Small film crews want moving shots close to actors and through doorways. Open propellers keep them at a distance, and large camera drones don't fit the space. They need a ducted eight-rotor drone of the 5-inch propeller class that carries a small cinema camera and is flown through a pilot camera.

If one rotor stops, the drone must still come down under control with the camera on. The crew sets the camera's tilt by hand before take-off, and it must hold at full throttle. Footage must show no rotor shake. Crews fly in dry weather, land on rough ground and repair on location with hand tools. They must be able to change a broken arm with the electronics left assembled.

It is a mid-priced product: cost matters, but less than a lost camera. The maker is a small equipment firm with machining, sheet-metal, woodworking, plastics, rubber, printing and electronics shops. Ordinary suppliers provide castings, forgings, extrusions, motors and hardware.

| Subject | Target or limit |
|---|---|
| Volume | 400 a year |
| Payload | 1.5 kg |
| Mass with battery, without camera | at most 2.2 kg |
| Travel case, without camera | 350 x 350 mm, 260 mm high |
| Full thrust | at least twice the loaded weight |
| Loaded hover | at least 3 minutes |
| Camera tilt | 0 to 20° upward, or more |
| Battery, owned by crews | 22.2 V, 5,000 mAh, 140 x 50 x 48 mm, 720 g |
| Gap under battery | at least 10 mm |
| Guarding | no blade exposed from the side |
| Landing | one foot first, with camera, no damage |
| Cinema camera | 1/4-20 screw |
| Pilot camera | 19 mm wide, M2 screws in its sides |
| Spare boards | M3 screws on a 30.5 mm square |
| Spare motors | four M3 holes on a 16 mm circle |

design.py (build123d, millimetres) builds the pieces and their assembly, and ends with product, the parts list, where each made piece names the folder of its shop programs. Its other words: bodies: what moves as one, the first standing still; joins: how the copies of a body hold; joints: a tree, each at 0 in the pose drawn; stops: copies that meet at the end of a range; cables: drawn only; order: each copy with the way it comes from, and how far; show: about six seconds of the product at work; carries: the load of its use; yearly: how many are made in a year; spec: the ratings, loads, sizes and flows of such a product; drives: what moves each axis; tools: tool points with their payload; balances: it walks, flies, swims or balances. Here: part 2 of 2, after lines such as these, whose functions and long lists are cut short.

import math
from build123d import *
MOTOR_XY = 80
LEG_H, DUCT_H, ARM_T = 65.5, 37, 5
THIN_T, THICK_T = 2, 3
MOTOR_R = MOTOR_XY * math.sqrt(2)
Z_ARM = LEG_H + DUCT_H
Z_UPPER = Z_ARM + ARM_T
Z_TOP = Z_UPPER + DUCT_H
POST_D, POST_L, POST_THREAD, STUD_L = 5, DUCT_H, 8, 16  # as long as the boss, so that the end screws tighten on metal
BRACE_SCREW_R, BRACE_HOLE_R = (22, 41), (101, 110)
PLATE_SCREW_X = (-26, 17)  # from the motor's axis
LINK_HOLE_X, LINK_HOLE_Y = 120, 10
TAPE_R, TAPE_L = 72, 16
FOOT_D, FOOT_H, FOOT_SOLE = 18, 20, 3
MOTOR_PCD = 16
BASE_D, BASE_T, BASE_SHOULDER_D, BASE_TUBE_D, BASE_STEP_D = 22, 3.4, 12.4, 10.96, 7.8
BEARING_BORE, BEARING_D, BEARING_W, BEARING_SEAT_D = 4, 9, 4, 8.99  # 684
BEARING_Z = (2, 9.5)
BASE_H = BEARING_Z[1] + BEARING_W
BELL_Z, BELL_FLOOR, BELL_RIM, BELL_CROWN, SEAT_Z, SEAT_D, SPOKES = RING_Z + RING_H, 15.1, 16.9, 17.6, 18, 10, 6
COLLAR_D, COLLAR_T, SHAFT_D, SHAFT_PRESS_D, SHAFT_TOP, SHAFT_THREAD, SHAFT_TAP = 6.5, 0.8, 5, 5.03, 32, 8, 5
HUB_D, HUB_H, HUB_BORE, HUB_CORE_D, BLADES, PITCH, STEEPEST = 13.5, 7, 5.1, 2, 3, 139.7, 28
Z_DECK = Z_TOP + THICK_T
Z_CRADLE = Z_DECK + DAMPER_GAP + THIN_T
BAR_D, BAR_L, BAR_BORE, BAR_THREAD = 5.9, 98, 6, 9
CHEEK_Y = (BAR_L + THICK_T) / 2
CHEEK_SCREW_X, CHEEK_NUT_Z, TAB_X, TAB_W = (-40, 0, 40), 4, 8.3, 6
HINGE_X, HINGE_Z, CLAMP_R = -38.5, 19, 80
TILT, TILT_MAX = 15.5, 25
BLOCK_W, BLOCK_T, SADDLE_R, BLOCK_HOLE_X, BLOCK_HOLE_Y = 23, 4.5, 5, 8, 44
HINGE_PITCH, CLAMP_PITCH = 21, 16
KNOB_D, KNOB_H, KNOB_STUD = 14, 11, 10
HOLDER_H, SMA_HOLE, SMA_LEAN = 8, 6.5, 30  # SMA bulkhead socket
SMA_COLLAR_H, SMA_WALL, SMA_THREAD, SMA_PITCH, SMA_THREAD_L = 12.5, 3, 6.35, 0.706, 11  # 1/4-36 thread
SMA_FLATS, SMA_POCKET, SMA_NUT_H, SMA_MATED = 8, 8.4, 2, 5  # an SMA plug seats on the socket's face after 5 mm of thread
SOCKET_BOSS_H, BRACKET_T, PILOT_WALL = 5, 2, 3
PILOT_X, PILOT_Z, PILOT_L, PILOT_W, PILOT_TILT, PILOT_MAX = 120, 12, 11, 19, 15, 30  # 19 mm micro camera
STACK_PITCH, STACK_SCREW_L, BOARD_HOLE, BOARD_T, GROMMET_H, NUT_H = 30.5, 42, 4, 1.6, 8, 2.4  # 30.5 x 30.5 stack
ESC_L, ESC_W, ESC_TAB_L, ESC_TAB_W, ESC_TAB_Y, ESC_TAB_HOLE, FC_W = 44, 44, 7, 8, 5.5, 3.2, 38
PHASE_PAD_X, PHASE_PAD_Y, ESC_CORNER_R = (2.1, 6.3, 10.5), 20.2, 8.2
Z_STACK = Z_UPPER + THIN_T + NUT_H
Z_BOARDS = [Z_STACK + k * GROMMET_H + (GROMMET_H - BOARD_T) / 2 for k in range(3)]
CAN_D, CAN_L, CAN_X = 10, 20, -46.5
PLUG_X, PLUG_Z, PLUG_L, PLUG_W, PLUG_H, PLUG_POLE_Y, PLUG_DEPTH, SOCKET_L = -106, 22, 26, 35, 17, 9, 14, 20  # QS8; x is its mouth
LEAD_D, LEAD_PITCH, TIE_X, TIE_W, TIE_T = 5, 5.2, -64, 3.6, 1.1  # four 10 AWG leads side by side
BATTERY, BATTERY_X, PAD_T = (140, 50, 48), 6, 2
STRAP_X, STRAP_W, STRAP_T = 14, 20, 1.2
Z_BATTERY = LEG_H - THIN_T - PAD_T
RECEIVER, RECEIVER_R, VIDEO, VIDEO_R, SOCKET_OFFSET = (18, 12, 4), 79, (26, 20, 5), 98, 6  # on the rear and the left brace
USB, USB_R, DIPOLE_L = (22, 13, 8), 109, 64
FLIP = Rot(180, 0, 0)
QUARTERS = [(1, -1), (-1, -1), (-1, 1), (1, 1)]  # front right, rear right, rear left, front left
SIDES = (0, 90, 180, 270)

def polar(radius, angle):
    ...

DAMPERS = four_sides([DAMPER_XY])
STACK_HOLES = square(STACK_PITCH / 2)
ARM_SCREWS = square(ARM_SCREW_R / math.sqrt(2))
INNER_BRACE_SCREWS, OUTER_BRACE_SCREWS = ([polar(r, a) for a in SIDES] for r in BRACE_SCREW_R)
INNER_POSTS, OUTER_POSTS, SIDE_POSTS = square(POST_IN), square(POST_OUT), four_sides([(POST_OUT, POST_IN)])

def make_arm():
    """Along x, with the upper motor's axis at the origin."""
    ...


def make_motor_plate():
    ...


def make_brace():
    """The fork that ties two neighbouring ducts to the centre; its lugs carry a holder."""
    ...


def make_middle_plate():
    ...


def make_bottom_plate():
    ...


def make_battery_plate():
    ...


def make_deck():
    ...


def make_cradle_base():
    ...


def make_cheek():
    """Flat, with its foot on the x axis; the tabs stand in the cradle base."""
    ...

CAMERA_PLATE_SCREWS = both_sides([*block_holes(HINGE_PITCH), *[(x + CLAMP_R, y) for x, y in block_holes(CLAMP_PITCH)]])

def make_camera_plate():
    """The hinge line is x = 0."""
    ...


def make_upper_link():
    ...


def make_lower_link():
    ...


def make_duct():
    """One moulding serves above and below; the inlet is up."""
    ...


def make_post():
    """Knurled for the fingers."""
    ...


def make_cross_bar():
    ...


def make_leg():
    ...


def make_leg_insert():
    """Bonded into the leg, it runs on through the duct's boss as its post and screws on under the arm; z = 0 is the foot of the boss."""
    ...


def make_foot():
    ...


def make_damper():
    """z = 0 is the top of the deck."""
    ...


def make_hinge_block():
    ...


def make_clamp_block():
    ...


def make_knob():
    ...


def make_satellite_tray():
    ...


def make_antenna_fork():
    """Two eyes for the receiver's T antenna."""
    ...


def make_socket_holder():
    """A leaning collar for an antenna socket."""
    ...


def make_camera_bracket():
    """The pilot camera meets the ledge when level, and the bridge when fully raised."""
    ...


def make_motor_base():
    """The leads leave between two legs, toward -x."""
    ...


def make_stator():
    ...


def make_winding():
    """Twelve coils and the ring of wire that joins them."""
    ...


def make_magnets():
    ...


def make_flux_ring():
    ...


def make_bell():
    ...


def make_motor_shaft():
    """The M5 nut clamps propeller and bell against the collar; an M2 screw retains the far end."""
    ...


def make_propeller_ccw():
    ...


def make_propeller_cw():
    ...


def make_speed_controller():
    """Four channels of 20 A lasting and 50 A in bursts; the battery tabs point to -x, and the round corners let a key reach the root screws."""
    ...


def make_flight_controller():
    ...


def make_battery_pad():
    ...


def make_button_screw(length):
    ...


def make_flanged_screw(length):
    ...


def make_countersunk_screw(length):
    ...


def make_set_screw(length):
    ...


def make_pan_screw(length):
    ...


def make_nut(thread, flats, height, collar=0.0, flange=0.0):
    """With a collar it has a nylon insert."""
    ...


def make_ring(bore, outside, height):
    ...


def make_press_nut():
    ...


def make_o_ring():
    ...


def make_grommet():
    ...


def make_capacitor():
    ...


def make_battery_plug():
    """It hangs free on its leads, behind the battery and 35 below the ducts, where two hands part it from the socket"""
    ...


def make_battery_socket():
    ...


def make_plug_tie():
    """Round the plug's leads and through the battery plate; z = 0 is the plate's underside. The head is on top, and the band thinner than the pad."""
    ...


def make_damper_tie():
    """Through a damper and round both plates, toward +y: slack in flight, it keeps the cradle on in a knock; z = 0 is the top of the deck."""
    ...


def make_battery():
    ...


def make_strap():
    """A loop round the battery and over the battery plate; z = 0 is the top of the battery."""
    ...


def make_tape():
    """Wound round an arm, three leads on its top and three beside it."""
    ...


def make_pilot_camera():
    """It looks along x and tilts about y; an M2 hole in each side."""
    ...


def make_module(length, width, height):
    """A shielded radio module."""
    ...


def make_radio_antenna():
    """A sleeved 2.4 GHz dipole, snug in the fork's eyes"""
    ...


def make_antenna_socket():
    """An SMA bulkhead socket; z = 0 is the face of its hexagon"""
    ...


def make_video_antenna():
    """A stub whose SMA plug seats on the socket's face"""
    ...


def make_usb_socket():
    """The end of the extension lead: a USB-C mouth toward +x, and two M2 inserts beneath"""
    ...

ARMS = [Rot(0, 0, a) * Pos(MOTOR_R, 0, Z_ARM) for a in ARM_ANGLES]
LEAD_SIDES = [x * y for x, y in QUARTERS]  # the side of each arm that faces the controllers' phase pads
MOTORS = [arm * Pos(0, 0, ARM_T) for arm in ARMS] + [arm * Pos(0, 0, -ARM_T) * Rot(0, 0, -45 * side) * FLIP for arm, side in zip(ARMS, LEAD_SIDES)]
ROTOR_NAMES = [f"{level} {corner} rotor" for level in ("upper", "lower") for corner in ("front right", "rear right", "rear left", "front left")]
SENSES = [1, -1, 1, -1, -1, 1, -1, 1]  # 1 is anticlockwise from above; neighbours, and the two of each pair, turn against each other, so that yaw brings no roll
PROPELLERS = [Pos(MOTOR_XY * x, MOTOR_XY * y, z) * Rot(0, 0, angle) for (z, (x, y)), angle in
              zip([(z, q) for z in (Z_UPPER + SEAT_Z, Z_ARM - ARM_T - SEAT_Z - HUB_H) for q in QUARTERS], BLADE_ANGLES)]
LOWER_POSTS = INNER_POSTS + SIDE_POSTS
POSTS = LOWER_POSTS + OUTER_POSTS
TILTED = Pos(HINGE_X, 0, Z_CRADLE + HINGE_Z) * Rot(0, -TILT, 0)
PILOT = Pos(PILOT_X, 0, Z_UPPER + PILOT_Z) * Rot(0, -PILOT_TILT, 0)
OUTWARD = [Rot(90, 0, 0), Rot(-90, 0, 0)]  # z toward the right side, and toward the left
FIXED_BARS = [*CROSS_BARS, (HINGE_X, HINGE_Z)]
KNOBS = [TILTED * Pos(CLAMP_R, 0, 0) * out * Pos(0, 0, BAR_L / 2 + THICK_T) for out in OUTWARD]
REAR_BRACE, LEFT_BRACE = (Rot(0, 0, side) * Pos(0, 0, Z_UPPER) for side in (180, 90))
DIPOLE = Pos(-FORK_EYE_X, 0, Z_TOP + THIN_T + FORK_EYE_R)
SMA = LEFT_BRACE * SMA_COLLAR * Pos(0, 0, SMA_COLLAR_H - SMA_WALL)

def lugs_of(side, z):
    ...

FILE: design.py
def link_holes_of(side, z):
    return [Rot(0, 0, side) * Pos(LINK_HOLE_X, y, z) for y in (-LINK_HOLE_Y, LINK_HOLE_Y)]


if __name__ == "__main__":
    arm, motor_plate, brace, duct, post, cheek, cross_bar = make_arm(), make_motor_plate(), make_brace(), make_duct(), make_post(), make_cheek(), make_cross_bar()
    upper_link, lower_link, leg, leg_insert, foot, damper = make_upper_link(), make_lower_link(), make_leg(), make_leg_insert(), make_foot(), make_damper()
    hinge_block, clamp_block, knob, socket_holder = make_hinge_block(), make_clamp_block(), make_knob(), make_socket_holder()
    motor_base, stator, winding, magnets, flux_ring, bell, shaft = make_motor_base(), make_stator(), make_winding(), make_magnets(), make_flux_ring(), make_bell(), make_motor_shaft()
    propeller_ccw, propeller_cw, controller = make_propeller_ccw(), make_propeller_cw(), make_speed_controller()
    inner_ring, outer_ring, o_ring, washer = make_ring(BEARING_BORE, 5.6, BEARING_W), make_ring(5.8, BEARING_D, BEARING_W), make_o_ring(), make_ring(2.2, 5, 0.3)
    m3 = {length: make_button_screw(length) for length in (8, 10, 12, 14, 16)}
    m2 = {length: make_pan_screw(length) for length in (4, 6, 8, 12)}
    stack_screw, countersunk, stud, flanged = make_button_screw(STACK_SCREW_L), make_countersunk_screw(8), make_set_screw(STUD_L), make_flanged_screw(6)
    nut, locknut, small_nut, propeller_nut, press_nut = make_nut(3, 5.5, NUT_H), make_nut(3, 5.5, NUT_H, 1.6), make_nut(2, 4, 1.6), make_nut(5, 8, 4.7, 1.5, 11), make_press_nut()
    grommet, capacitor, strap, tape, damper_tie = make_grommet(), make_capacitor(), make_strap(), make_tape(), make_damper_tie()
    assembly = Compound(children=[
        Pos(0, 0, Z_ARM - THIN_T) * make_bottom_plate(),  # Bottom plate-1
        Pos(0, 0, Z_UPPER) * make_middle_plate(),  # Middle plate-1
        *[place * arm for place in ARMS],  # Arm
        *[place * Pos(0, 0, -ARM_T) * motor_plate for place in ARMS],  # Motor plate
        *[Rot(0, 0, side) * Pos(0, 0, Z_ARM) * brace for side in SIDES],  # Brace
        *[Pos(x, y, Z_ARM - THIN_T) * FLIP * press_nut for x, y in ARM_SCREWS + INNER_BRACE_SCREWS],  # Press nut
        *[Pos(x, y, Z_UPPER + THIN_T) * m3[12] for x, y in ARM_SCREWS + INNER_BRACE_SCREWS],  # Root screw
        *[Pos(x, y, Z_ARM - THIN_T) * FLIP * m3[14] for x, y in OUTER_BRACE_SCREWS],  # Brace screw
        *[Pos(x, y, Z_UPPER + THIN_T) * nut for x, y in OUTER_BRACE_SCREWS],  # Brace nut
        *[place * Pos(x, 0, ARM_T) * m3[16] for place in ARMS for x in PLATE_SCREW_X],  # Motor plate screw
        *[place * Pos(x, 0, -ARM_T) * FLIP * locknut for place in ARMS for x in PLATE_SCREW_X],  # Motor plate nut
        *[place * motor_base for place in MOTORS],  # Motor base
        *[place * stator for place in MOTORS],  # Stator
        *[place * winding for place in MOTORS],  # Winding
        *[place * Pos(0, 0, z) * outer_ring for place in MOTORS for z in BEARING_Z],  # Bearing outer ring
        *[place * Pos(0, 0, z) * inner_ring for place in MOTORS for z in BEARING_Z],  # Bearing inner ring
        *[place * magnets for place in MOTORS],  # Magnets
        *[place * flux_ring for place in MOTORS],  # Flux ring
        *[place * bell for place in MOTORS],  # Bell
        *[place * shaft for place in MOTORS],  # Motor shaft
        *[place * Pos(0, 0, (BASE_H + BELL_FLOOR - COLLAR_T) / 2) * o_ring for place in MOTORS],  # O-ring
        *[place * Pos(0, 0, BEARING_Z[0] - 0.3) * washer for place in MOTORS],  # Shaft washer
        *[place * Pos(0, 0, BEARING_Z[0] - 0.3) * FLIP * m2[4] for place in MOTORS],  # Shaft screw
        *[place * Pos(*polar(MOTOR_PCD / 2, a + 45), -ARM_T) * FLIP * m3[8] for place in MOTORS for a in SIDES],  # Motor screw
        *[place * propeller_ccw for place, sense in zip(PROPELLERS, SENSES) if sense > 0],  # Propeller CCW
        *[place * propeller_cw for place, sense in zip(PROPELLERS, SENSES) if sense < 0],  # Propeller CW
        *[place * Pos(0, 0, SEAT_Z + HUB_H) * propeller_nut for place in MOTORS],  # Propeller nut
        *[place * Pos(TAPE_R - MOTOR_R, 0, 0) * Rot(0, 0, 90 - 90 * side) * tape for place, side in zip(ARMS, LEAD_SIDES)],  # Tape
        *[Pos(MOTOR_XY * x, MOTOR_XY * y, z) * duct for z in (Z_UPPER, LEG_H) for x, y in QUARTERS],  # Duct
        *[Pos(x, y, z) * post for z, places in ((Z_UPPER, POSTS), (LEG_H, LOWER_POSTS)) for x, y in places],  # Post
        *[Pos(x, y, (Z_ARM + Z_UPPER + STUD_L) / 2) * stud for x, y in POSTS],  # Post stud
        *[Rot(0, 0, side) * Pos(0, 0, Z_TOP) * upper_link for side in SIDES],  # Upper link
        *[Rot(0, 0, side) * Pos(0, 0, LEG_H - THIN_T) * lower_link for side in SIDES],  # Lower link
        *[Pos(x, y, Z_TOP) * flanged for x, y in OUTER_POSTS],  # Corner screw
        *[Pos(x, y, Z_TOP + THIN_T) * m3[8] for x, y in SIDE_POSTS],  # Upper link screw
        *[Pos(x, y, LEG_H - THIN_T) * FLIP * m3[8] for x, y in SIDE_POSTS],  # Lower link screw
        *[Pos(x, y, FOOT_SOLE) * leg for x, y in OUTER_POSTS],  # Leg
        *[Pos(x, y, LEG_H) * leg_insert for x, y in OUTER_POSTS],  # Leg insert
        *[Pos(x, y, 0) * foot for x, y in OUTER_POSTS],  # Foot
        Pos(0, 0, LEG_H - THIN_T) * make_battery_plate(),  # Battery plate-1
        *[Pos(x, y, LEG_H - THIN_T) * FLIP * m3[8] for x, y in INNER_POSTS],  # Battery plate screw
        Pos(0, 0, Z_BATTERY) * make_battery_pad(),  # Battery pad-1
        Pos(BATTERY_X, 0, Z_BATTERY) * make_battery(),  # Battery-1
        *[Pos(x, 0, Z_BATTERY) * strap for x in (-STRAP_X, STRAP_X)],  # Strap
        Pos(PLUG_X, 0, PLUG_Z) * make_battery_plug(),  # Battery plug-1
        Pos(PLUG_X, 0, PLUG_Z) * make_battery_socket(),  # Battery socket-1
        Pos(TIE_X, 0, LEG_H - THIN_T) * make_plug_tie(),  # Plug tie-1
        *[Pos(x, y, Z_ARM - THIN_T) * FLIP * stack_screw for x, y in STACK_HOLES],  # Stack screw
        *[Pos(x, y, Z_UPPER + THIN_T) * Rot(0, 0, 15 + 30 * (x * y < 0)) * nut for x, y in STACK_HOLES],  # Stack nut
        *[Pos(x, y, Z_STACK + k * GROMMET_H) * grommet for k in range(3) for x, y in STACK_HOLES],  # Grommet
        *[Pos(0, 0, z) * controller for z in Z_BOARDS[:2]],  # Speed controller
        Pos(0, 0, Z_BOARDS[2]) * make_flight_controller(),  # Flight controller-1
        *[Pos(x, y, Z_STACK + 3 * GROMMET_H) * locknut for x, y in STACK_HOLES],  # Stack locknut
        *[Pos(CAN_X, 0, Z_UPPER + CAN_D * k) * Rot(0, -90, 0) * capacitor for k in (0.5, 1.5)],  # Capacitor
        Pos(0, 0, Z_TOP) * make_deck(),  # Deck-1
        *[Pos(x, y, Z_DECK) * m3[10] for x, y in INNER_POSTS],  # Deck screw
        REAR_BRACE * Pos(RECEIVER_R, 0, 0) * make_module(*RECEIVER),  # Receiver-1
        DIPOLE * Rot(90, 0, 0) * make_radio_antenna(),  # Radio antenna-1
        LEFT_BRACE * Pos(VIDEO_R, 0, 0) * make_module(*VIDEO),  # Video transmitter-1
        SMA * make_antenna_socket(),  # Antenna socket-1
        SMA * Pos(0, 0, SMA_WALL) * make_nut(SMA_THREAD, SMA_FLATS, SMA_NUT_H),  # Antenna socket nut-1
        SMA * Pos(0, 0, SMA_THREAD_L - SMA_MATED) * make_video_antenna(),  # Video antenna-1
        REAR_BRACE * Pos(USB_R, 0, 0) * make_usb_socket(),  # USB socket-1
        *[REAR_BRACE * Pos(r, 0, -ARM_T) * FLIP * m2[8] for r in BRACE_HOLE_R],  # USB socket screw
        *[Pos(x, y, Z_DECK) * damper for x, y in DAMPERS],  # Damper
        *[Pos(x, y, Z_DECK) * Rot(0, 0, SIDES[k // 2] - 90) * damper_tie for k, (x, y) in enumerate(DAMPERS)],  # Damper tie
        Pos(0, 0, Z_CRADLE - THIN_T) * make_cradle_base(),  # Cradle base-1
        *[Pos(0, y + THICK_T / 2, Z_CRADLE) * Rot(90, 0, 0) * cheek for y in (-CHEEK_Y, CHEEK_Y)],  # Cheek
        *[Pos(x, y, Z_CRADLE - THIN_T) * FLIP * m3[12] for y in (-CHEEK_Y, CHEEK_Y) for x in CHEEK_SCREW_X],  # Cheek screw
        *[Pos(x, y, Z_CRADLE + CHEEK_NUT_Z) * Rot(0, 0, 30) * locknut for y in (-CHEEK_Y, CHEEK_Y) for x in CHEEK_SCREW_X],  # Cheek nut
        *[Pos(x, BAR_L / 2, Z_CRADLE + z) * OUTWARD[0] * cross_bar for x, z in FIXED_BARS],  # Cross bar
        TILTED * Pos(CLAMP_R, BAR_L / 2, 0) * OUTWARD[0] * cross_bar,  # Cross bar-4
        *[Pos(x, 0, Z_CRADLE + z) * out * Pos(0, 0, BAR_L / 2 + THICK_T) * m3[10] for out in OUTWARD for x, z in FIXED_BARS],  # Bar screw
        *[TILTED * Pos(0, side * (BLOCK_HOLE_Y - HINGE_PITCH / 2), 0) * hinge_block for side in (-1, 1)],  # Hinge block
        *[TILTED * Pos(CLAMP_R, side * (BLOCK_HOLE_Y - CLAMP_PITCH / 2), 0) * clamp_block for side in (-1, 1)],  # Clamp block
        TILTED * Pos(0, 0, BLOCK_T) * make_camera_plate(),  # Camera plate-1
        *[TILTED * Pos(x, y, BLOCK_T + THICK_T - 0.04) * countersunk for x, y in CAMERA_PLATE_SCREWS],  # Camera plate screw
        *[place * knob for place in KNOBS],  # Knob
        Pos(0, 0, Z_TOP + THIN_T) * make_satellite_tray(),  # Satellite tray-1
        Rot(0, 0, 180) * Pos(0, 0, Z_TOP + THIN_T) * make_antenna_fork(),  # Antenna fork-1
        *[place * m2[12] for place in link_holes_of(0, Z_TOP + THIN_T + HOLDER_H) + link_holes_of(180, Z_TOP + THIN_T + HOLDER_H - 1)],  # Holder screw
        *[place * FLIP * small_nut for side in (0, 180) for place in link_holes_of(side, Z_TOP)],  # Holder nut
        *[Rot(0, 0, side) * Pos(0, 0, Z_UPPER) * socket_holder for side in (90, 270)],  # Socket holder
        *[place * m3[16] for side in (90, 270) for place in lugs_of(side, Z_UPPER + SOCKET_BOSS_H)],  # Socket holder screw
        Pos(0, 0, Z_UPPER) * make_camera_bracket(),  # Camera bracket-1
        *[place * m3[12] for place in lugs_of(0, Z_UPPER + BRACKET_T)],  # Bracket screw
        *[place * FLIP * locknut for side in (90, 270, 0) for place in lugs_of(side, Z_ARM)],  # Lug nut
        PILOT * make_pilot_camera(),  # Pilot camera-1
        *[PILOT * out * Pos(0, 0, PILOT_W / 2 + PILOT_WALL) * m2[6] for out in OUTWARD],  # Pilot camera screw
    ])


def copies(name, first, last=None):
    """Copies first to last of a piece; with one number, that many from 1."""
    return [f"{name}-{k}" for k in (range(first, last + 1) if last else range(1, first + 1))]


def made(name, material, finish, **more):
    return {name: {"folder": name.lower().replace(" ", "_"), "material": material, "finish": finish, **more}}


def bought(names, what, finish="stainless steel", **more):
    return {name: {"bought": what, "finish": finish, **more} for name in names.split(", ")}


def thread(male, d, pitch, start, end):
    return {"male": male, "d": d, "pitch": pitch, "from": list(start), "to": list(end)}


def tapped_ends(length, depth):
    return [thread(False, 3, 0.5, (0, 0, 0), (0, 0, depth)), thread(False, 3, 0.5, (0, 0, length), (0, 0, length - depth))]


def point(place, x=0.0, y=0.0, z=0.0):
    return list((place * Pos(x, y, z)).position)


def way(place, x=0.0, y=0.0, z=1.0):
    return list((place * Pos(x, y, z)).position - place.position)


CARBON = "phenolic laminate"
PRINTED = "PA12"
CARBON_LOOK, BLACK, ANODISED = "#2e2d2c plastic", "#1e1e21 plastic", "black anodised"
MOTOR = "2207 brushless motor, balanced, 1750 rpm/V, 25.2 V 36 A peak"

PIECES = {}
for plate in ("Arm", "Motor plate", "Brace", "Middle plate", "Bottom plate", "Battery plate", "Deck", "Cradle base", "Cheek", "Camera plate", "Upper link", "Lower link", "Leg"):
    PIECES |= made(plate, CARBON, CARBON_LOOK)
for holder in ("Satellite tray", "Antenna fork", "Socket holder", "Camera bracket"):
    PIECES |= made(holder, PRINTED, BLACK)
PIECES |= {
    **made("Duct", "PC", "#9aa3a3 plastic"),
    **made("Foot", "TPU", BLACK),
    **made("Damper", "silicone", "black rubber"),
    **made("Battery pad", "rubber CR", "black rubber"),
    **made("Post", "aluminium 6061-T6", ANODISED, threads=tapped_ends(POST_L, POST_THREAD)),
    **made("Cross bar", "aluminium 6061-T6", ANODISED, threads=tapped_ends(BAR_L, BAR_THREAD)),
    **made("Leg insert", "aluminium 7075-T6", ANODISED, threads=tapped_ends(POST_L, POST_THREAD)[1:]),
    **made("Hinge block", "aluminium 6061-T6", ANODISED),
    **made("Clamp block", "aluminium 6061-T6", ANODISED),
    **made("Speed controller", "FR4", "black plastic"),
    **made("Flight controller", "FR4", "black plastic"),
    **bought("Motor base", MOTOR, ANODISED, material="aluminium", grams=2.6,
             threads=[thread(False, 3, 0.5, *[(*polar(MOTOR_PCD / 2, a + 45), z) for z in (0, BASE_T)]) for a in SIDES]),
    **bought("Stator", MOTOR, "#2f4a35 paint", material="electrical steel", grams=9),
    **bought("Winding", MOTOR, "copper", material="copper", grams=5),
    **bought("Bell", MOTOR, ANODISED, material="aluminium", grams=2.3),
    **bought("Flux ring", MOTOR, "black paint", material="steel", grams=5.9),
    **bought("Magnets", MOTOR, "nickel", material="steel", grams=5),
    **bought("Motor shaft", MOTOR, material="stainless steel", grams=3.8, threads=[thread(True, 5, 0.8, (0, 0, SHAFT_TOP), (0, 0, SHAFT_TOP - SHAFT_THREAD))]),
    **bought("Bearing outer ring, Bearing inner ring", MOTOR, material="stainless steel", grams=0.5),
    **bought("Shaft washer", MOTOR, material="stainless steel", grams=0.04),
    **bought("Shaft screw", MOTOR, material="stainless steel", grams=0.2),
    **bought("O-ring", MOTOR, "black rubber", material="rubber", grams=0.01),
    **bought("Propeller CCW", "three-blade propeller 5 x 5.5 inch, anticlockwise, balanced", "#171120 plastic", material="PC", grams=3.5),
    **bought("Propeller CW", "three-blade propeller 5 x 5.5 inch, clockwise, balanced", "#171120 plastic", material="PC", grams=3.5),
    **bought("Pilot camera screw", "ISO7045 M2x6"),
    **bought("USB socket screw", "ISO7045 M2x8"),
    **bought("Holder screw", "ISO7045 M2x12"),
    **bought("Corner screw", "flanged button head screw M3x6 to ISO 7380-2", material="stainless steel", grams=0.6, threads=[thread(True, 3, 0.5, (0, 0, 0), (0, 0, -6))]),
    **bought("Motor screw, Upper link screw, Lower link screw, Battery plate screw", "ISO7380 M3x8"),
    **bought("Deck screw, Bar screw", "ISO7380 M3x10"),
    **bought("Root screw, Bracket screw, Cheek screw", "ISO7380 M3x12"),
    **bought("Brace screw", "ISO7380 M3x14"),
    **bought("Motor plate screw, Socket holder screw", "ISO7380 M3x16"),
    **bought("Stack screw", f"fully threaded button head stack screw M3x{STACK_SCREW_L}", material="stainless steel", grams=2, threads=[thread(True, 3, 0.5, (0, 0, 0), (0, 0, -STACK_SCREW_L))]),
    **bought("Camera plate screw", "ISO10642 M3x8"),
    **bought("Post stud", f"ISO4026 M3x{STUD_L}"),
    **bought("Press nut", "CLINCH M3"),  # in laminate, the kind with a serrated shank
    **bought("Brace nut, Stack nut", "ISO4032 M3"),
    **bought("Motor plate nut, Stack locknut, Cheek nut, Lug nut", "ISO10511 M3"),
    **bought("Holder nut", "ISO4032 M2"),
    **bought("Propeller nut", "flanged nylon-insert lock nut M5, aluminium", ANODISED, material="aluminium", grams=0.7, threads=[thread(False, 5, 0.8, (0, 0, 0), (0, 0, 6.2))]),
    **bought("Knob", "fluted thumb screw M3x10, plastic head 14", BLACK, material="steel", grams=2.5, threads=[thread(True, 3, 0.5, (0, 0, 0), (0, 0, -KNOB_STUD))]),
    **bought("Grommet", "silicone stack grommet M3 for a 4 mm hole", "black rubber", material="silicone", grams=0.2),
    **bought("Capacitor", "low-ESR electrolytic capacitor 1000 uF 35 V", "black plastic", material="aluminium", grams=2.6),
    **bought("Battery plug", "QS8 anti-spark plug, 110 A, 300 A peak", "black plastic", material="PA6", grams=18),
    **bought("Battery socket", "QS8 anti-spark socket on the battery's lead, 110 A, 300 A peak", "black plastic", material="PA6", grams=18),
    **bought("Plug tie", "cable tie 3.6 x 100", "black plastic", material="PA6", grams=0.4, flexible=True),
    **bought("Damper tie", "cable tie 2.5 x 100", "black plastic", material="PA6", grams=0.25, flexible=True),
    **bought("Battery", "LiPo battery pack 6S 22.2 V 5000 mAh 75C", "#1c1c1e plastic", material="plastic", grams=720),
    **bought("Strap", "hook-and-loop battery strap 20 x 300", "black fabric", material="fabric", grams=5, flexible=True),
    **bought("Tape", "cloth harness tape 16 wide", "black fabric", material="fabric", grams=0.4, flexible=True),
    **bought("Receiver", "2.4 GHz radio receiver, 5 V 0.5 W", "black plastic", material="FR4", grams=1.5),
    **bought("Radio antenna", "2.4 GHz T antenna on a coaxial lead", "black plastic", material="TPE", grams=1),
    **bought("Video transmitter", "5.8 GHz video transmitter, 9 V 1.5 W", "black plastic", material="FR4", grams=6),
    **bought("Antenna socket", "SMA bulkhead socket on a coaxial lead", "brass", material="brass", grams=3, threads=[thread(True, SMA_THREAD, SMA_PITCH, (0, 0, SMA_THREAD_L), (0, 0, 0))]),
    **bought("Antenna socket nut", "SMA bulkhead nut 1/4-36", "brass", material="brass", grams=0.4, threads=[thread(False, SMA_THREAD, SMA_PITCH, (0, 0, 0), (0, 0, SMA_NUT_H))]),
    **bought("Video antenna", "5.8 GHz stub antenna with SMA plug", "black plastic", material="ABS", grams=4,
             threads=[thread(False, SMA_THREAD, SMA_PITCH, (0, 0, 0), (0, 0, SMA_MATED))]),
    **bought("USB socket", "USB-C extension lead with a screw-on socket", "black plastic", material="PVC", grams=6,
             threads=[thread(False, 2, 0.4, (r - USB_R, 0, 0), (r - USB_R, 0, 4)) for r in BRACE_HOLE_R]),
    **bought("Pilot camera", "19 mm micro FPV camera, 5 V 0.6 W", BLACK, material="ABS", grams=6,
             threads=[thread(False, 2, 0.4, (0, side * PILOT_W / 2, 0), (0, side * (PILOT_W / 2 - 4), 0)) for side in (1, -1)]),
}

ROTOR_PIECES = ("Magnets", "Flux ring", "Bell", "Motor shaft", "O-ring", "Shaft washer", "Shaft screw")
PROPELLER_COPIES = [f"Propeller {'CCW' if sense > 0 else 'CW'}-{SENSES[:k + 1].count(sense)}" for k, sense in enumerate(SENSES)]
MOTOR_NUMBERS = range(1, len(MOTORS) + 1)

BODIES = {
    "frame": ["Bottom plate-1"],
    **{name: [*[f"{piece}-{m}" for piece in ROTOR_PIECES], *copies("Bearing inner ring", 2 * m - 1, 2 * m), PROPELLER_COPIES[m - 1], f"Propeller nut-{m}"] for m, name in enumerate(ROTOR_NAMES, 1)},
    "camera plate": ["Camera plate-1", "Cross bar-4", *copies("Hinge block", 2), *copies("Clamp block", 2), *copies("Camera plate screw", 16)],
    "right knob": ["Knob-1"],
    "left knob": ["Knob-2"],
    "pilot camera": ["Pilot camera-1", *copies("Pilot camera screw", 2)],
}

JOINS = [
    *[[name, f"Motor base-{m}", "glue"] for m in MOTOR_NUMBERS for name in copies("Motor screw", 4 * m - 3, 4 * m)],
    *[[f"Post stud-{k}", name, "glue"] for k, name in enumerate([*copies("Post", len(POSTS) + 1, len(POSTS) + len(LOWER_POSTS)), *copies("Leg insert", 4)], 1)],
    *[[name, "Pilot camera-1", "glue"] for name in copies("Pilot camera screw", 2)],
    *[[name, "Bottom plate-1", "press"] for name in copies("Press nut", 8)],
    *[[f"{a}-{k}", f"{b}-{k}", how] for k in range(1, 5) for a, b, how in (
        ("Leg insert", "Leg", "glue"), ("Foot", "Leg", "press"), ("Tape", "Arm", "glue"))],
    *[[name, plate, "snap"] for name in copies("Damper", 8) for plate in ("Deck-1", "Cradle base-1")],  # soft flanges buttoned through the holes
    *[["Cross bar-4", name, "glue"] for name in copies("Clamp block", 2)],  # so that the knobs don't turn it
    *[[f"Damper tie-{k}", f"Damper-{k}", "tie"] for k in range(1, len(DAMPERS) + 1)],
    ["Receiver-1", "Brace-3", "glue"], ["Video transmitter-1", "Brace-2", "glue"],  # on insulating foam tape
    ["Radio antenna-1", "Antenna fork-1", "press"],
    *[[name, "Battery-1", "tie"] for name in copies("Strap", 2)],  # closed by hook and loop
    ["Battery pad-1", "Battery plate-1", "glue"],
    ["Plug tie-1", "Battery plate-1", "tie"],
    ["Battery socket-1", "Battery plug-1", "press"],  # held by its spring contacts and pulled by hand
    ["Capacitor-1", "Brace-3", "glue"],
    ["Capacitor-2", "Capacitor-1", "glue"],
]

JOINTS = [
    *[{"name": name, "type": "hinge", "on": "frame", "moves": name, "at": point(place), "axis": [0, 0, sense]} for name, place, sense in zip(ROTOR_NAMES, MOTORS, SENSES)],
    {"name": "camera tilt", "type": "hinge", "on": "frame", "moves": "camera plate", "at": point(TILTED), "axis": [0, -1, 0], "range": [-TILT, TILT_MAX - TILT],
     "after": {"right knob": 360, "left knob": 360}, "holds_by": ["Knob-1", "Cheek-1"]},
    *[{"name": name, "type": "screw", "on": "camera plate", "moves": name, "at": point(place), "axis": way(place), "pitch": 0.5, "range": [0, KNOB_STUD / 0.5 * 360], "comes_out": True}
      for name, place in zip(("right knob", "left knob"), KNOBS)],
    {"name": "pilot camera tilt", "type": "hinge", "on": "frame", "moves": "pilot camera", "at": point(PILOT), "axis": [0, -1, 0], "range": [-PILOT_TILT, PILOT_MAX - PILOT_TILT],
     "holds_by": ["Pilot camera screw-1", "Camera bracket-1"]},
]


AHEAD, AFT, BELOW, RIGHT, LEFT = (1, 0, 0), (-1, 0, 0), (0, 0, -1), (0, -1, 0), (0, 1, 0)


def cable(d, finish, *stations, end="frame"):
    """Stations are (point, direction); the last may lie on another body."""
    return {"d": d, "finish": finish, "through": [["frame" if k < len(stations) - 1 else end, list(at), list(to)] for k, (at, to) in enumerate(stations)]}


def ribbon(cores, across, *stations, end="frame"):
    """28 AWG cores side by side, the first two being ground and supply."""
    colours = ("black rubber", "red rubber", "yellow rubber", "white rubber")
    return [cable(0.8, colours[k], *[(Vector(at) + Vector(across) * (k - (cores - 1) / 2), to) for at, to in stations], end=end) for k in range(cores)]


def phase_lead(corner, upper, k):
    """One of a motor's three 20 AWG leads: along the arm, under the tape, between the ducts and up to its pad."""
    arm, side, (x, y), pitch = ARMS[corner], LEAD_SIDES[corner], QUARTERS[corner], 1.9
    motor = MOTORS[corner + 4 * (not upper)]
    start, end, gap = (r - MOTOR_R for r in (TAPE_R + TAPE_L / 2, TAPE_R - TAPE_L / 2, 47.5))
    if upper:
        root = (point(motor, -8.4, side * pitch * (k - 1), 3.2), way(motor, -1, side * 0.25, -0.2))
        run = [(PLATE_SCREW_X[0], 4.5 + pitch * k, ARM_T + 1, 0, 0), (end, 5.3 + pitch * k, ARM_T + 1, 0.35, 0), (gap, 9.2, 4.4 - pitch * k, 0, 0)]
    else:
        root = (point(motor, -8.4, side * pitch * (k - 1), 3.2), way(motor, -1, side * 0.6, 0))
        run = [(-18.5, 11.3 + 1.3 * k, -4.6 - 1.2 * k, 0.25, 0.6), *[(r, across, 4.4 - pitch * k, 0, 0) for r, across in ((start, 9.7), (end, 9.7), (gap, 11.1))]]
    pad = (x * PHASE_PAD_X[2 - k], y * PHASE_PAD_Y, Z_BOARDS[upper] + BOARD_T + 0.9)
    return cable(1.8, "black rubber", root, *[(point(arm, r, side * across, z), way(arm, -1, side * out, up)) for r, across, z, out, up in run], (pad, (-0.3 * x, -y, 0)))


def power_leads(side):
    """One pole: 8 AWG from the pack to its socket, 10 AWG from each controller over the battery plate's tongue and round to the plug, and the capacitors' leads."""
    colour, pole, back, bend = "red rubber" if side > 0 else "black rubber", side * PLUG_POLE_Y, PLUG_X - PLUG_L, 19
    yield cable(6.3, colour, *[((x, pole, PLUG_Z), AFT) for x in (BATTERY_X - BATTERY[0] / 2, PLUG_X + SOCKET_L)])
    for k, (x, y) in enumerate(((-36.5, 12.2), (-41.5, 9))):
        top, tab, lane, cup = Z_BOARDS[k] + BOARD_T, -ESC_L / 2 - ESC_TAB_L, side * LEAD_PITCH * (1.5 - k), pole + side * LEAD_PITCH * (0.5 - k)
        lying = LEG_H + LEAD_D / 2
        yield cable(LEAD_D, colour, ((tab - 1, side * (ESC_TAB_Y + 3 - 2 * k), top + 0.5), (-1, side * (0.5 - 0.3 * k), -0.9)), ((x, side * y, Z_ARM), BELOW), ((x, side * y, lying + bend + 3), BELOW),
                    *[((at, lane, lying), AFT) for at in (TIE_X + TIE_W / 2, TIE_X - 10)], ((back + 10, lane, PLUG_Z + 2 * bend), AFT),
                    ((back, lane, PLUG_Z + 2 * bend), AFT), ((back - bend, (lane + cup) / 2, PLUG_Z + bend), BELOW), ((back, cup, PLUG_Z), AHEAD))
        yield cable(0.8, colour, ((CAN_X, side * 2.5, Z_UPPER + CAN_D * (k + 0.5) + 3), AHEAD), ((tab + 1.5, side * (ESC_TAB_Y - 2), top + 0.4), AHEAD))


# Rails: pack 22.2 V (25.2 full) through the QS8 to both speed controllers, with 1000 uF and a suppressor across each. The pack gives 58 A in a loaded hover (34 N),
#   104 A with all motors at their lasting 20 A (65% duty), and 288 A at their peak, which the plug bears; the flight controller reads the shunts and allows that for 10 s.
#   From the flight controller's converters: 5 V 0.6 A for receiver, pilot camera and its own 3.3 V 0.4 A; 9 V 0.2 A for the video transmitter. 3.3 V on each speed controller.
# Upper motors 1 to 4: channels of the upper controller; lower motors 5 to 8: of the lower one. 50 A a channel in bursts, 36 A peak a motor, three 20 AWG leads each.
# No encoders or brakes: each channel compares the idle phase with a star. An eight-way harness takes battery, current signal and four throttles to the flight controller,
#   which carries the inertial sensor and barometer. An extension lead brings its USB to the tail, for set-up, firmware and the card's logs.
# Radio: receiver on the rear brace, coaxial lead to the T antenna in the fork. Video: transmitter on the left brace, coaxial lead to the SMA socket in the left holder.
# Stop: the radio's arming switch or loss of signal cuts all throttles; parting the QS8 isolates the craft.
# A flight pack has no fuse or cut-out, which would drop the craft: the flight controller reads its voltage and current and warns the pilot. It is charged elsewhere.
FC_TOP = Z_BOARDS[2] + BOARD_T

CABLES = [
    *[phase_lead(corner, upper, k) for corner in range(4) for upper in (True, False) for k in range(3)],
    *power_leads(1), *power_leads(-1),
    *[cable(1, "white plastic", ((ESC_L / 2 - 1, 0, z + BOARD_T + 1.4), (1, 0, 0)), ((ESC_L / 2 + out, y / 2, (z + Z_BOARDS[2]) / 2 + BOARD_T + 1.4), (0, y / 10, 1)),
            ((FC_W / 2 - 1, y, FC_TOP + 1.4), (-1, 0, 0))) for z, y, out in zip(Z_BOARDS, (-SOCKET_OFFSET, SOCKET_OFFSET), (8, 4))],
    *ribbon(4, (-1, 1.4, 0), ((-SOCKET_OFFSET, 1 - FC_W / 2, FC_TOP + 1.4), RIGHT), ((-15, -25, FC_TOP + 3), AFT), ((-38, -12, FC_TOP + 2), (-1, 0.4, 0)),
            ((-62, -5, FC_TOP), (-1, 0, -0.4)), (point(REAR_BRACE, RECEIVER_R - 7.5, 4, 2), BELOW)),
    cable(1.2, "black rubber", (point(REAR_BRACE, RECEIVER_R + 7.5, 4, 2), (-0.3, 0, 1)), ((-124, -1, Z_TOP - 4), (-1, 0, 0.3)), (point(DIPOLE, 1.2, 0, -1.2), (-1, 0, 1))),
    *ribbon(4, AHEAD, ((SOCKET_OFFSET, FC_W / 2 - 1, FC_TOP + 1.4), LEFT), ((2, 50, Z_UPPER + 16), (0, 1, -0.8)), (point(LEFT_BRACE, VIDEO_R - VIDEO[0] / 2, 0, 1.5), LEFT)),
    cable(1.2, "black rubber", (point(LEFT_BRACE, VIDEO_R + VIDEO[0] / 2, 0, 2), LEFT), (point(LEFT_BRACE, 122, 0, -2), (0, 0.5, -1)), (point(LEFT_BRACE, 130, 0, -6.5), LEFT),
          (point(SMA, z=-8), way(SMA))),
    cable(3, "black rubber", *[((x, 0, FC_TOP + 1.6), AFT) for x in (-FC_W / 2, CAN_X - CAN_L)], (point(REAR_BRACE, USB_R - USB[0] / 2, 0, USB[2] - 2), (-1, 0, -0.3))),
    *ribbon(3, LEFT, ((FC_W / 2 - 1, 0, Z_BOARDS[2] - 1.4), AHEAD), ((55, 0, Z_UPPER + 12), (1, 0, -0.5)), ((90, 0, Z_UPPER + 1.5), AHEAD),
            (point(PILOT, -PILOT_L / 2, 0, -3), way(PILOT, 1, 0, 0)), end="pilot camera"),
]


def put(*names, toward=(0, 0, 1), travel=20, **more):
    """A step: these copies come in from that side."""
    return {"put": [n for name in names for n in ([name] if isinstance(name, str) else name)], "from": list(toward), "travel": travel, **more}


def group(name, first, *steps):
    return {"group": name, "steps": [{"put": [first]}, *steps]}


def motor_parts(m):
    """All that comes as the bought motor."""
    return [*[f"{piece}-{m}" for piece in ("Motor base", "Stator", "Winding", *ROTOR_PIECES)], *[name for ring in ("outer", "inner") for name in copies(f"Bearing {ring} ring", 2 * m - 1, 2 * m)]]


def arm_steps(k):
    upper, lower = k, k + 4
    return [
        group(f"lower drive {k}", f"Motor plate-{k}", put(motor_parts(lower), toward=BELOW), put(copies("Motor screw", 4 * lower - 3, 4 * lower))),
        group(f"arm {k}", f"Arm-{k}", put(motor_parts(upper)), put(copies("Motor screw", 4 * upper - 3, 4 * upper), toward=BELOW), put(f"@lower drive {k}", toward=BELOW),
              put(copies("Motor plate screw", 2 * k - 1, 2 * k)), put(copies("Motor plate nut", 2 * k - 1, 2 * k), toward=BELOW))]


def board_steps(k, board):
    return [group(f"board {k}", board, put(copies("Grommet", 4 * k - 3, 4 * k))), put(f"@board {k}", travel=35)]


ORDER = [
    {"put": ["Bottom plate-1"]},
    put(copies("Press nut", 8), toward=BELOW),
    *[step for k in range(1, 5) for step in (*arm_steps(k), put(f"@arm {k}", toward=way(ARMS[k - 1], 1, 0, 0), travel=30))],
    put(copies("Brace", 4)), put("Middle plate-1"), put(copies("Root screw", 8)),
    put(copies("Brace screw", 4), copies("Stack screw", 4), toward=BELOW, travel=45), put(copies("Brace nut", 4), copies("Stack nut", 4), travel=35),
    # Each controller's leads and capacitor are soldered before the next board covers its pads
    *board_steps(1, "Speed controller-1"), put("Capacitor-1"), *board_steps(2, "Speed controller-2"), put("Capacitor-2"),
    *board_steps(3, "Flight controller-1"), put(copies("Stack locknut", 4)),
    # The plug is soldered to the leads' ends; it then hangs free, and nothing that follows is tied to it
    put("Battery plug-1", toward=BELOW), {"put": copies("Tape", 4), "in_place": "wound"},
    put(copies("Socket holder", 2), "Camera bracket-1"), put(copies("Socket holder screw", 4), copies("Bracket screw", 2)), put(copies("Lug nut", 6), toward=BELOW),
    put("Receiver-1", "Video transmitter-1", "USB socket-1"), put(copies("USB socket screw", 2), toward=BELOW),
    put("Antenna socket-1", toward=way(SMA, z=-1)), put("Antenna socket nut-1", toward=way(SMA)), put("Video antenna-1", toward=way(SMA)),
    put("Pilot camera-1", travel=25), put("Pilot camera screw-1", toward=RIGHT, travel=8), put("Pilot camera screw-2", toward=LEFT, travel=8),
    *[step for k in range(1, len(LOWER_POSTS) + 1) for step in (group(f"post {k}", f"Post-{k + len(POSTS)}", put(f"Post stud-{k}")), put(f"@post {k}", toward=BELOW))],
    put(copies("Post", len(LOWER_POSTS))), put(copies("Duct", 5, 8), toward=BELOW, travel=45),
    *[step for k in range(1, 5) for step in (
        group(f"leg {k}", f"Leg-{k}", put(f"Leg insert-{k}"), put(f"Post stud-{k + len(LOWER_POSTS)}"), put(f"Foot-{k}", toward=BELOW)), put(f"@leg {k}", toward=BELOW, travel=50))],
    put(copies("Post", len(LOWER_POSTS) + 1, len(POSTS))), put(copies("Duct", 4), travel=45), put(copies("Corner screw", 4)),
    group("front link", "Upper link-1", put("Satellite tray-1"), put(copies("Holder screw", 2)), put(copies("Holder nut", 2), toward=BELOW)),
    group("rear link", "Upper link-3", put("Antenna fork-1"), put(copies("Holder screw", 3, 4)), put(copies("Holder nut", 3, 4), toward=BELOW),
          put("Radio antenna-1", toward=LEFT, travel=DIPOLE_L)),
    put("@front link"), put("@rear link"), put("Upper link-2", "Upper link-4"), put(copies("Upper link screw", 8)),
    *[put(f"Lower link-{k}", toward=side, travel=45) for k, side in enumerate((AHEAD, LEFT, AFT, RIGHT), 1)], put(copies("Lower link screw", 8), toward=BELOW),
    group("battery tray", "Battery plate-1", put("Battery pad-1", toward=BELOW)),
    put("@battery tray", toward=BELOW), put(copies("Battery plate screw", 4), toward=BELOW), {"put": ["Plug tie-1"], "in_place": "tied"},
    put(PROPELLER_COPIES[:4], travel=15), put(copies("Propeller nut", 4)), put(PROPELLER_COPIES[4:], toward=BELOW, travel=15), put(copies("Propeller nut", 5, 8), toward=BELOW),
    put("Deck-1"), put(copies("Deck screw", 4)),
    group("camera plate", "Camera plate-1", put(copies("Hinge block", 2), copies("Clamp block", 2), toward=way(TILTED, z=-1)), put(copies("Camera plate screw", 16), toward=way(TILTED)),
          put("Cross bar-4", toward=RIGHT, travel=100), put("Cross bar-3", toward=RIGHT, travel=100)),
    group("cheeks", "Cheek-1", put(copies("Cross bar", 2), toward=LEFT), put("@camera plate", toward=LEFT), put(copies("Bar screw", 3), "Knob-1", toward=RIGHT),
          put("Cheek-2", toward=LEFT), put(copies("Bar screw", 4, 6), "Knob-2", toward=LEFT), put(copies("Cheek nut", 3), toward=RIGHT), put(copies("Cheek nut", 4, 6), toward=LEFT)),
    # The dampers are buttoned into the bare cradle base; their lower flanges are then pulled through the deck's eyes, which overhang the open ducts
    group("cradle", "Cradle base-1", put(copies("Damper", 8), toward=BELOW), put("@cheeks"), put(copies("Cheek screw", 6), toward=BELOW)),
    put("@cradle"), {"put": copies("Damper tie", 8), "in_place": "tied"},
    put("Battery-1", toward=BELOW), {"put": copies("Strap", 2), "in_place": "threaded"}, put("Battery socket-1", toward=AHEAD, travel=PLUG_DEPTH + 2),
]

PAYLOAD_KG = 1.5
CAMERA_SEAT = point(TILTED, CLAMP_R / 2, 0, BLOCK_T + THICK_T)

product = {
    "name": "Ducted octocopter cinelifter drone",
    "yearly": 400,
    "pieces": PIECES,
    "bodies": BODIES,
    "joins": JOINS,
    "joints": JOINTS,
    "stops": [{"joint": "camera tilt", "at": at, "between": ["Knob-1", "Cheek-1"]} for at in (-TILT, TILT_MAX - TILT)]
    + [{"joint": "pilot camera tilt", "at": at, "between": ["Pilot camera-1", "Camera bracket-1"]} for at in (-PILOT_TILT, PILOT_MAX - PILOT_TILT)],
    # 5.5 mN m an ampere: 20 A lasting, 36 A peak. The propeller asks 0.07 N m in a loaded hover at 17,700 rpm, and 0.18 at 29,000
    "drives": [{"joint": name, "by": [f"Stator-{m}", f"Magnets-{m}"], "rated": 0.11, "peak": 0.2, "speed": 174000, "brake": False} for m, name in enumerate(ROTOR_NAMES, 1)],
    "tools": [{"on": "Camera plate-1", "at": CAMERA_SEAT, "payload_kg": PAYLOAD_KG}],
    "carries": [{"on": ["Camera plate-1"], "newtons": PAYLOAD_KG * 9.81}],
    "balances": True,
    "cables": CABLES,
    "order": ORDER,
    "show": [
        {"move": {"right knob": 360, "left knob": 360}, "seconds": 0.5},
        {"move": {"camera tilt": -TILT, "pilot camera tilt": -PILOT_TILT}, "seconds": 0.8},
        {"move": {"camera tilt": TILT_MAX - TILT, "pilot camera tilt": PILOT_MAX - PILOT_TILT}, "seconds": 1},
        {"move": {"right knob": 0, "left knob": 0}, "seconds": 0.5},
        {"move": {name: 360 for name in ROTOR_NAMES}, "seconds": 1},
        {"move": {name: 2520 for name in ROTOR_NAMES}, "seconds": 2.5, "steady": True},
    ],
    "spec": {"size": [315, 315, None], "grams": 1920, "volts": 22.2, "mates": [["Middle plate-1", "holes 30.5"], ["Motor base-1", "PCD 16"]]},
}
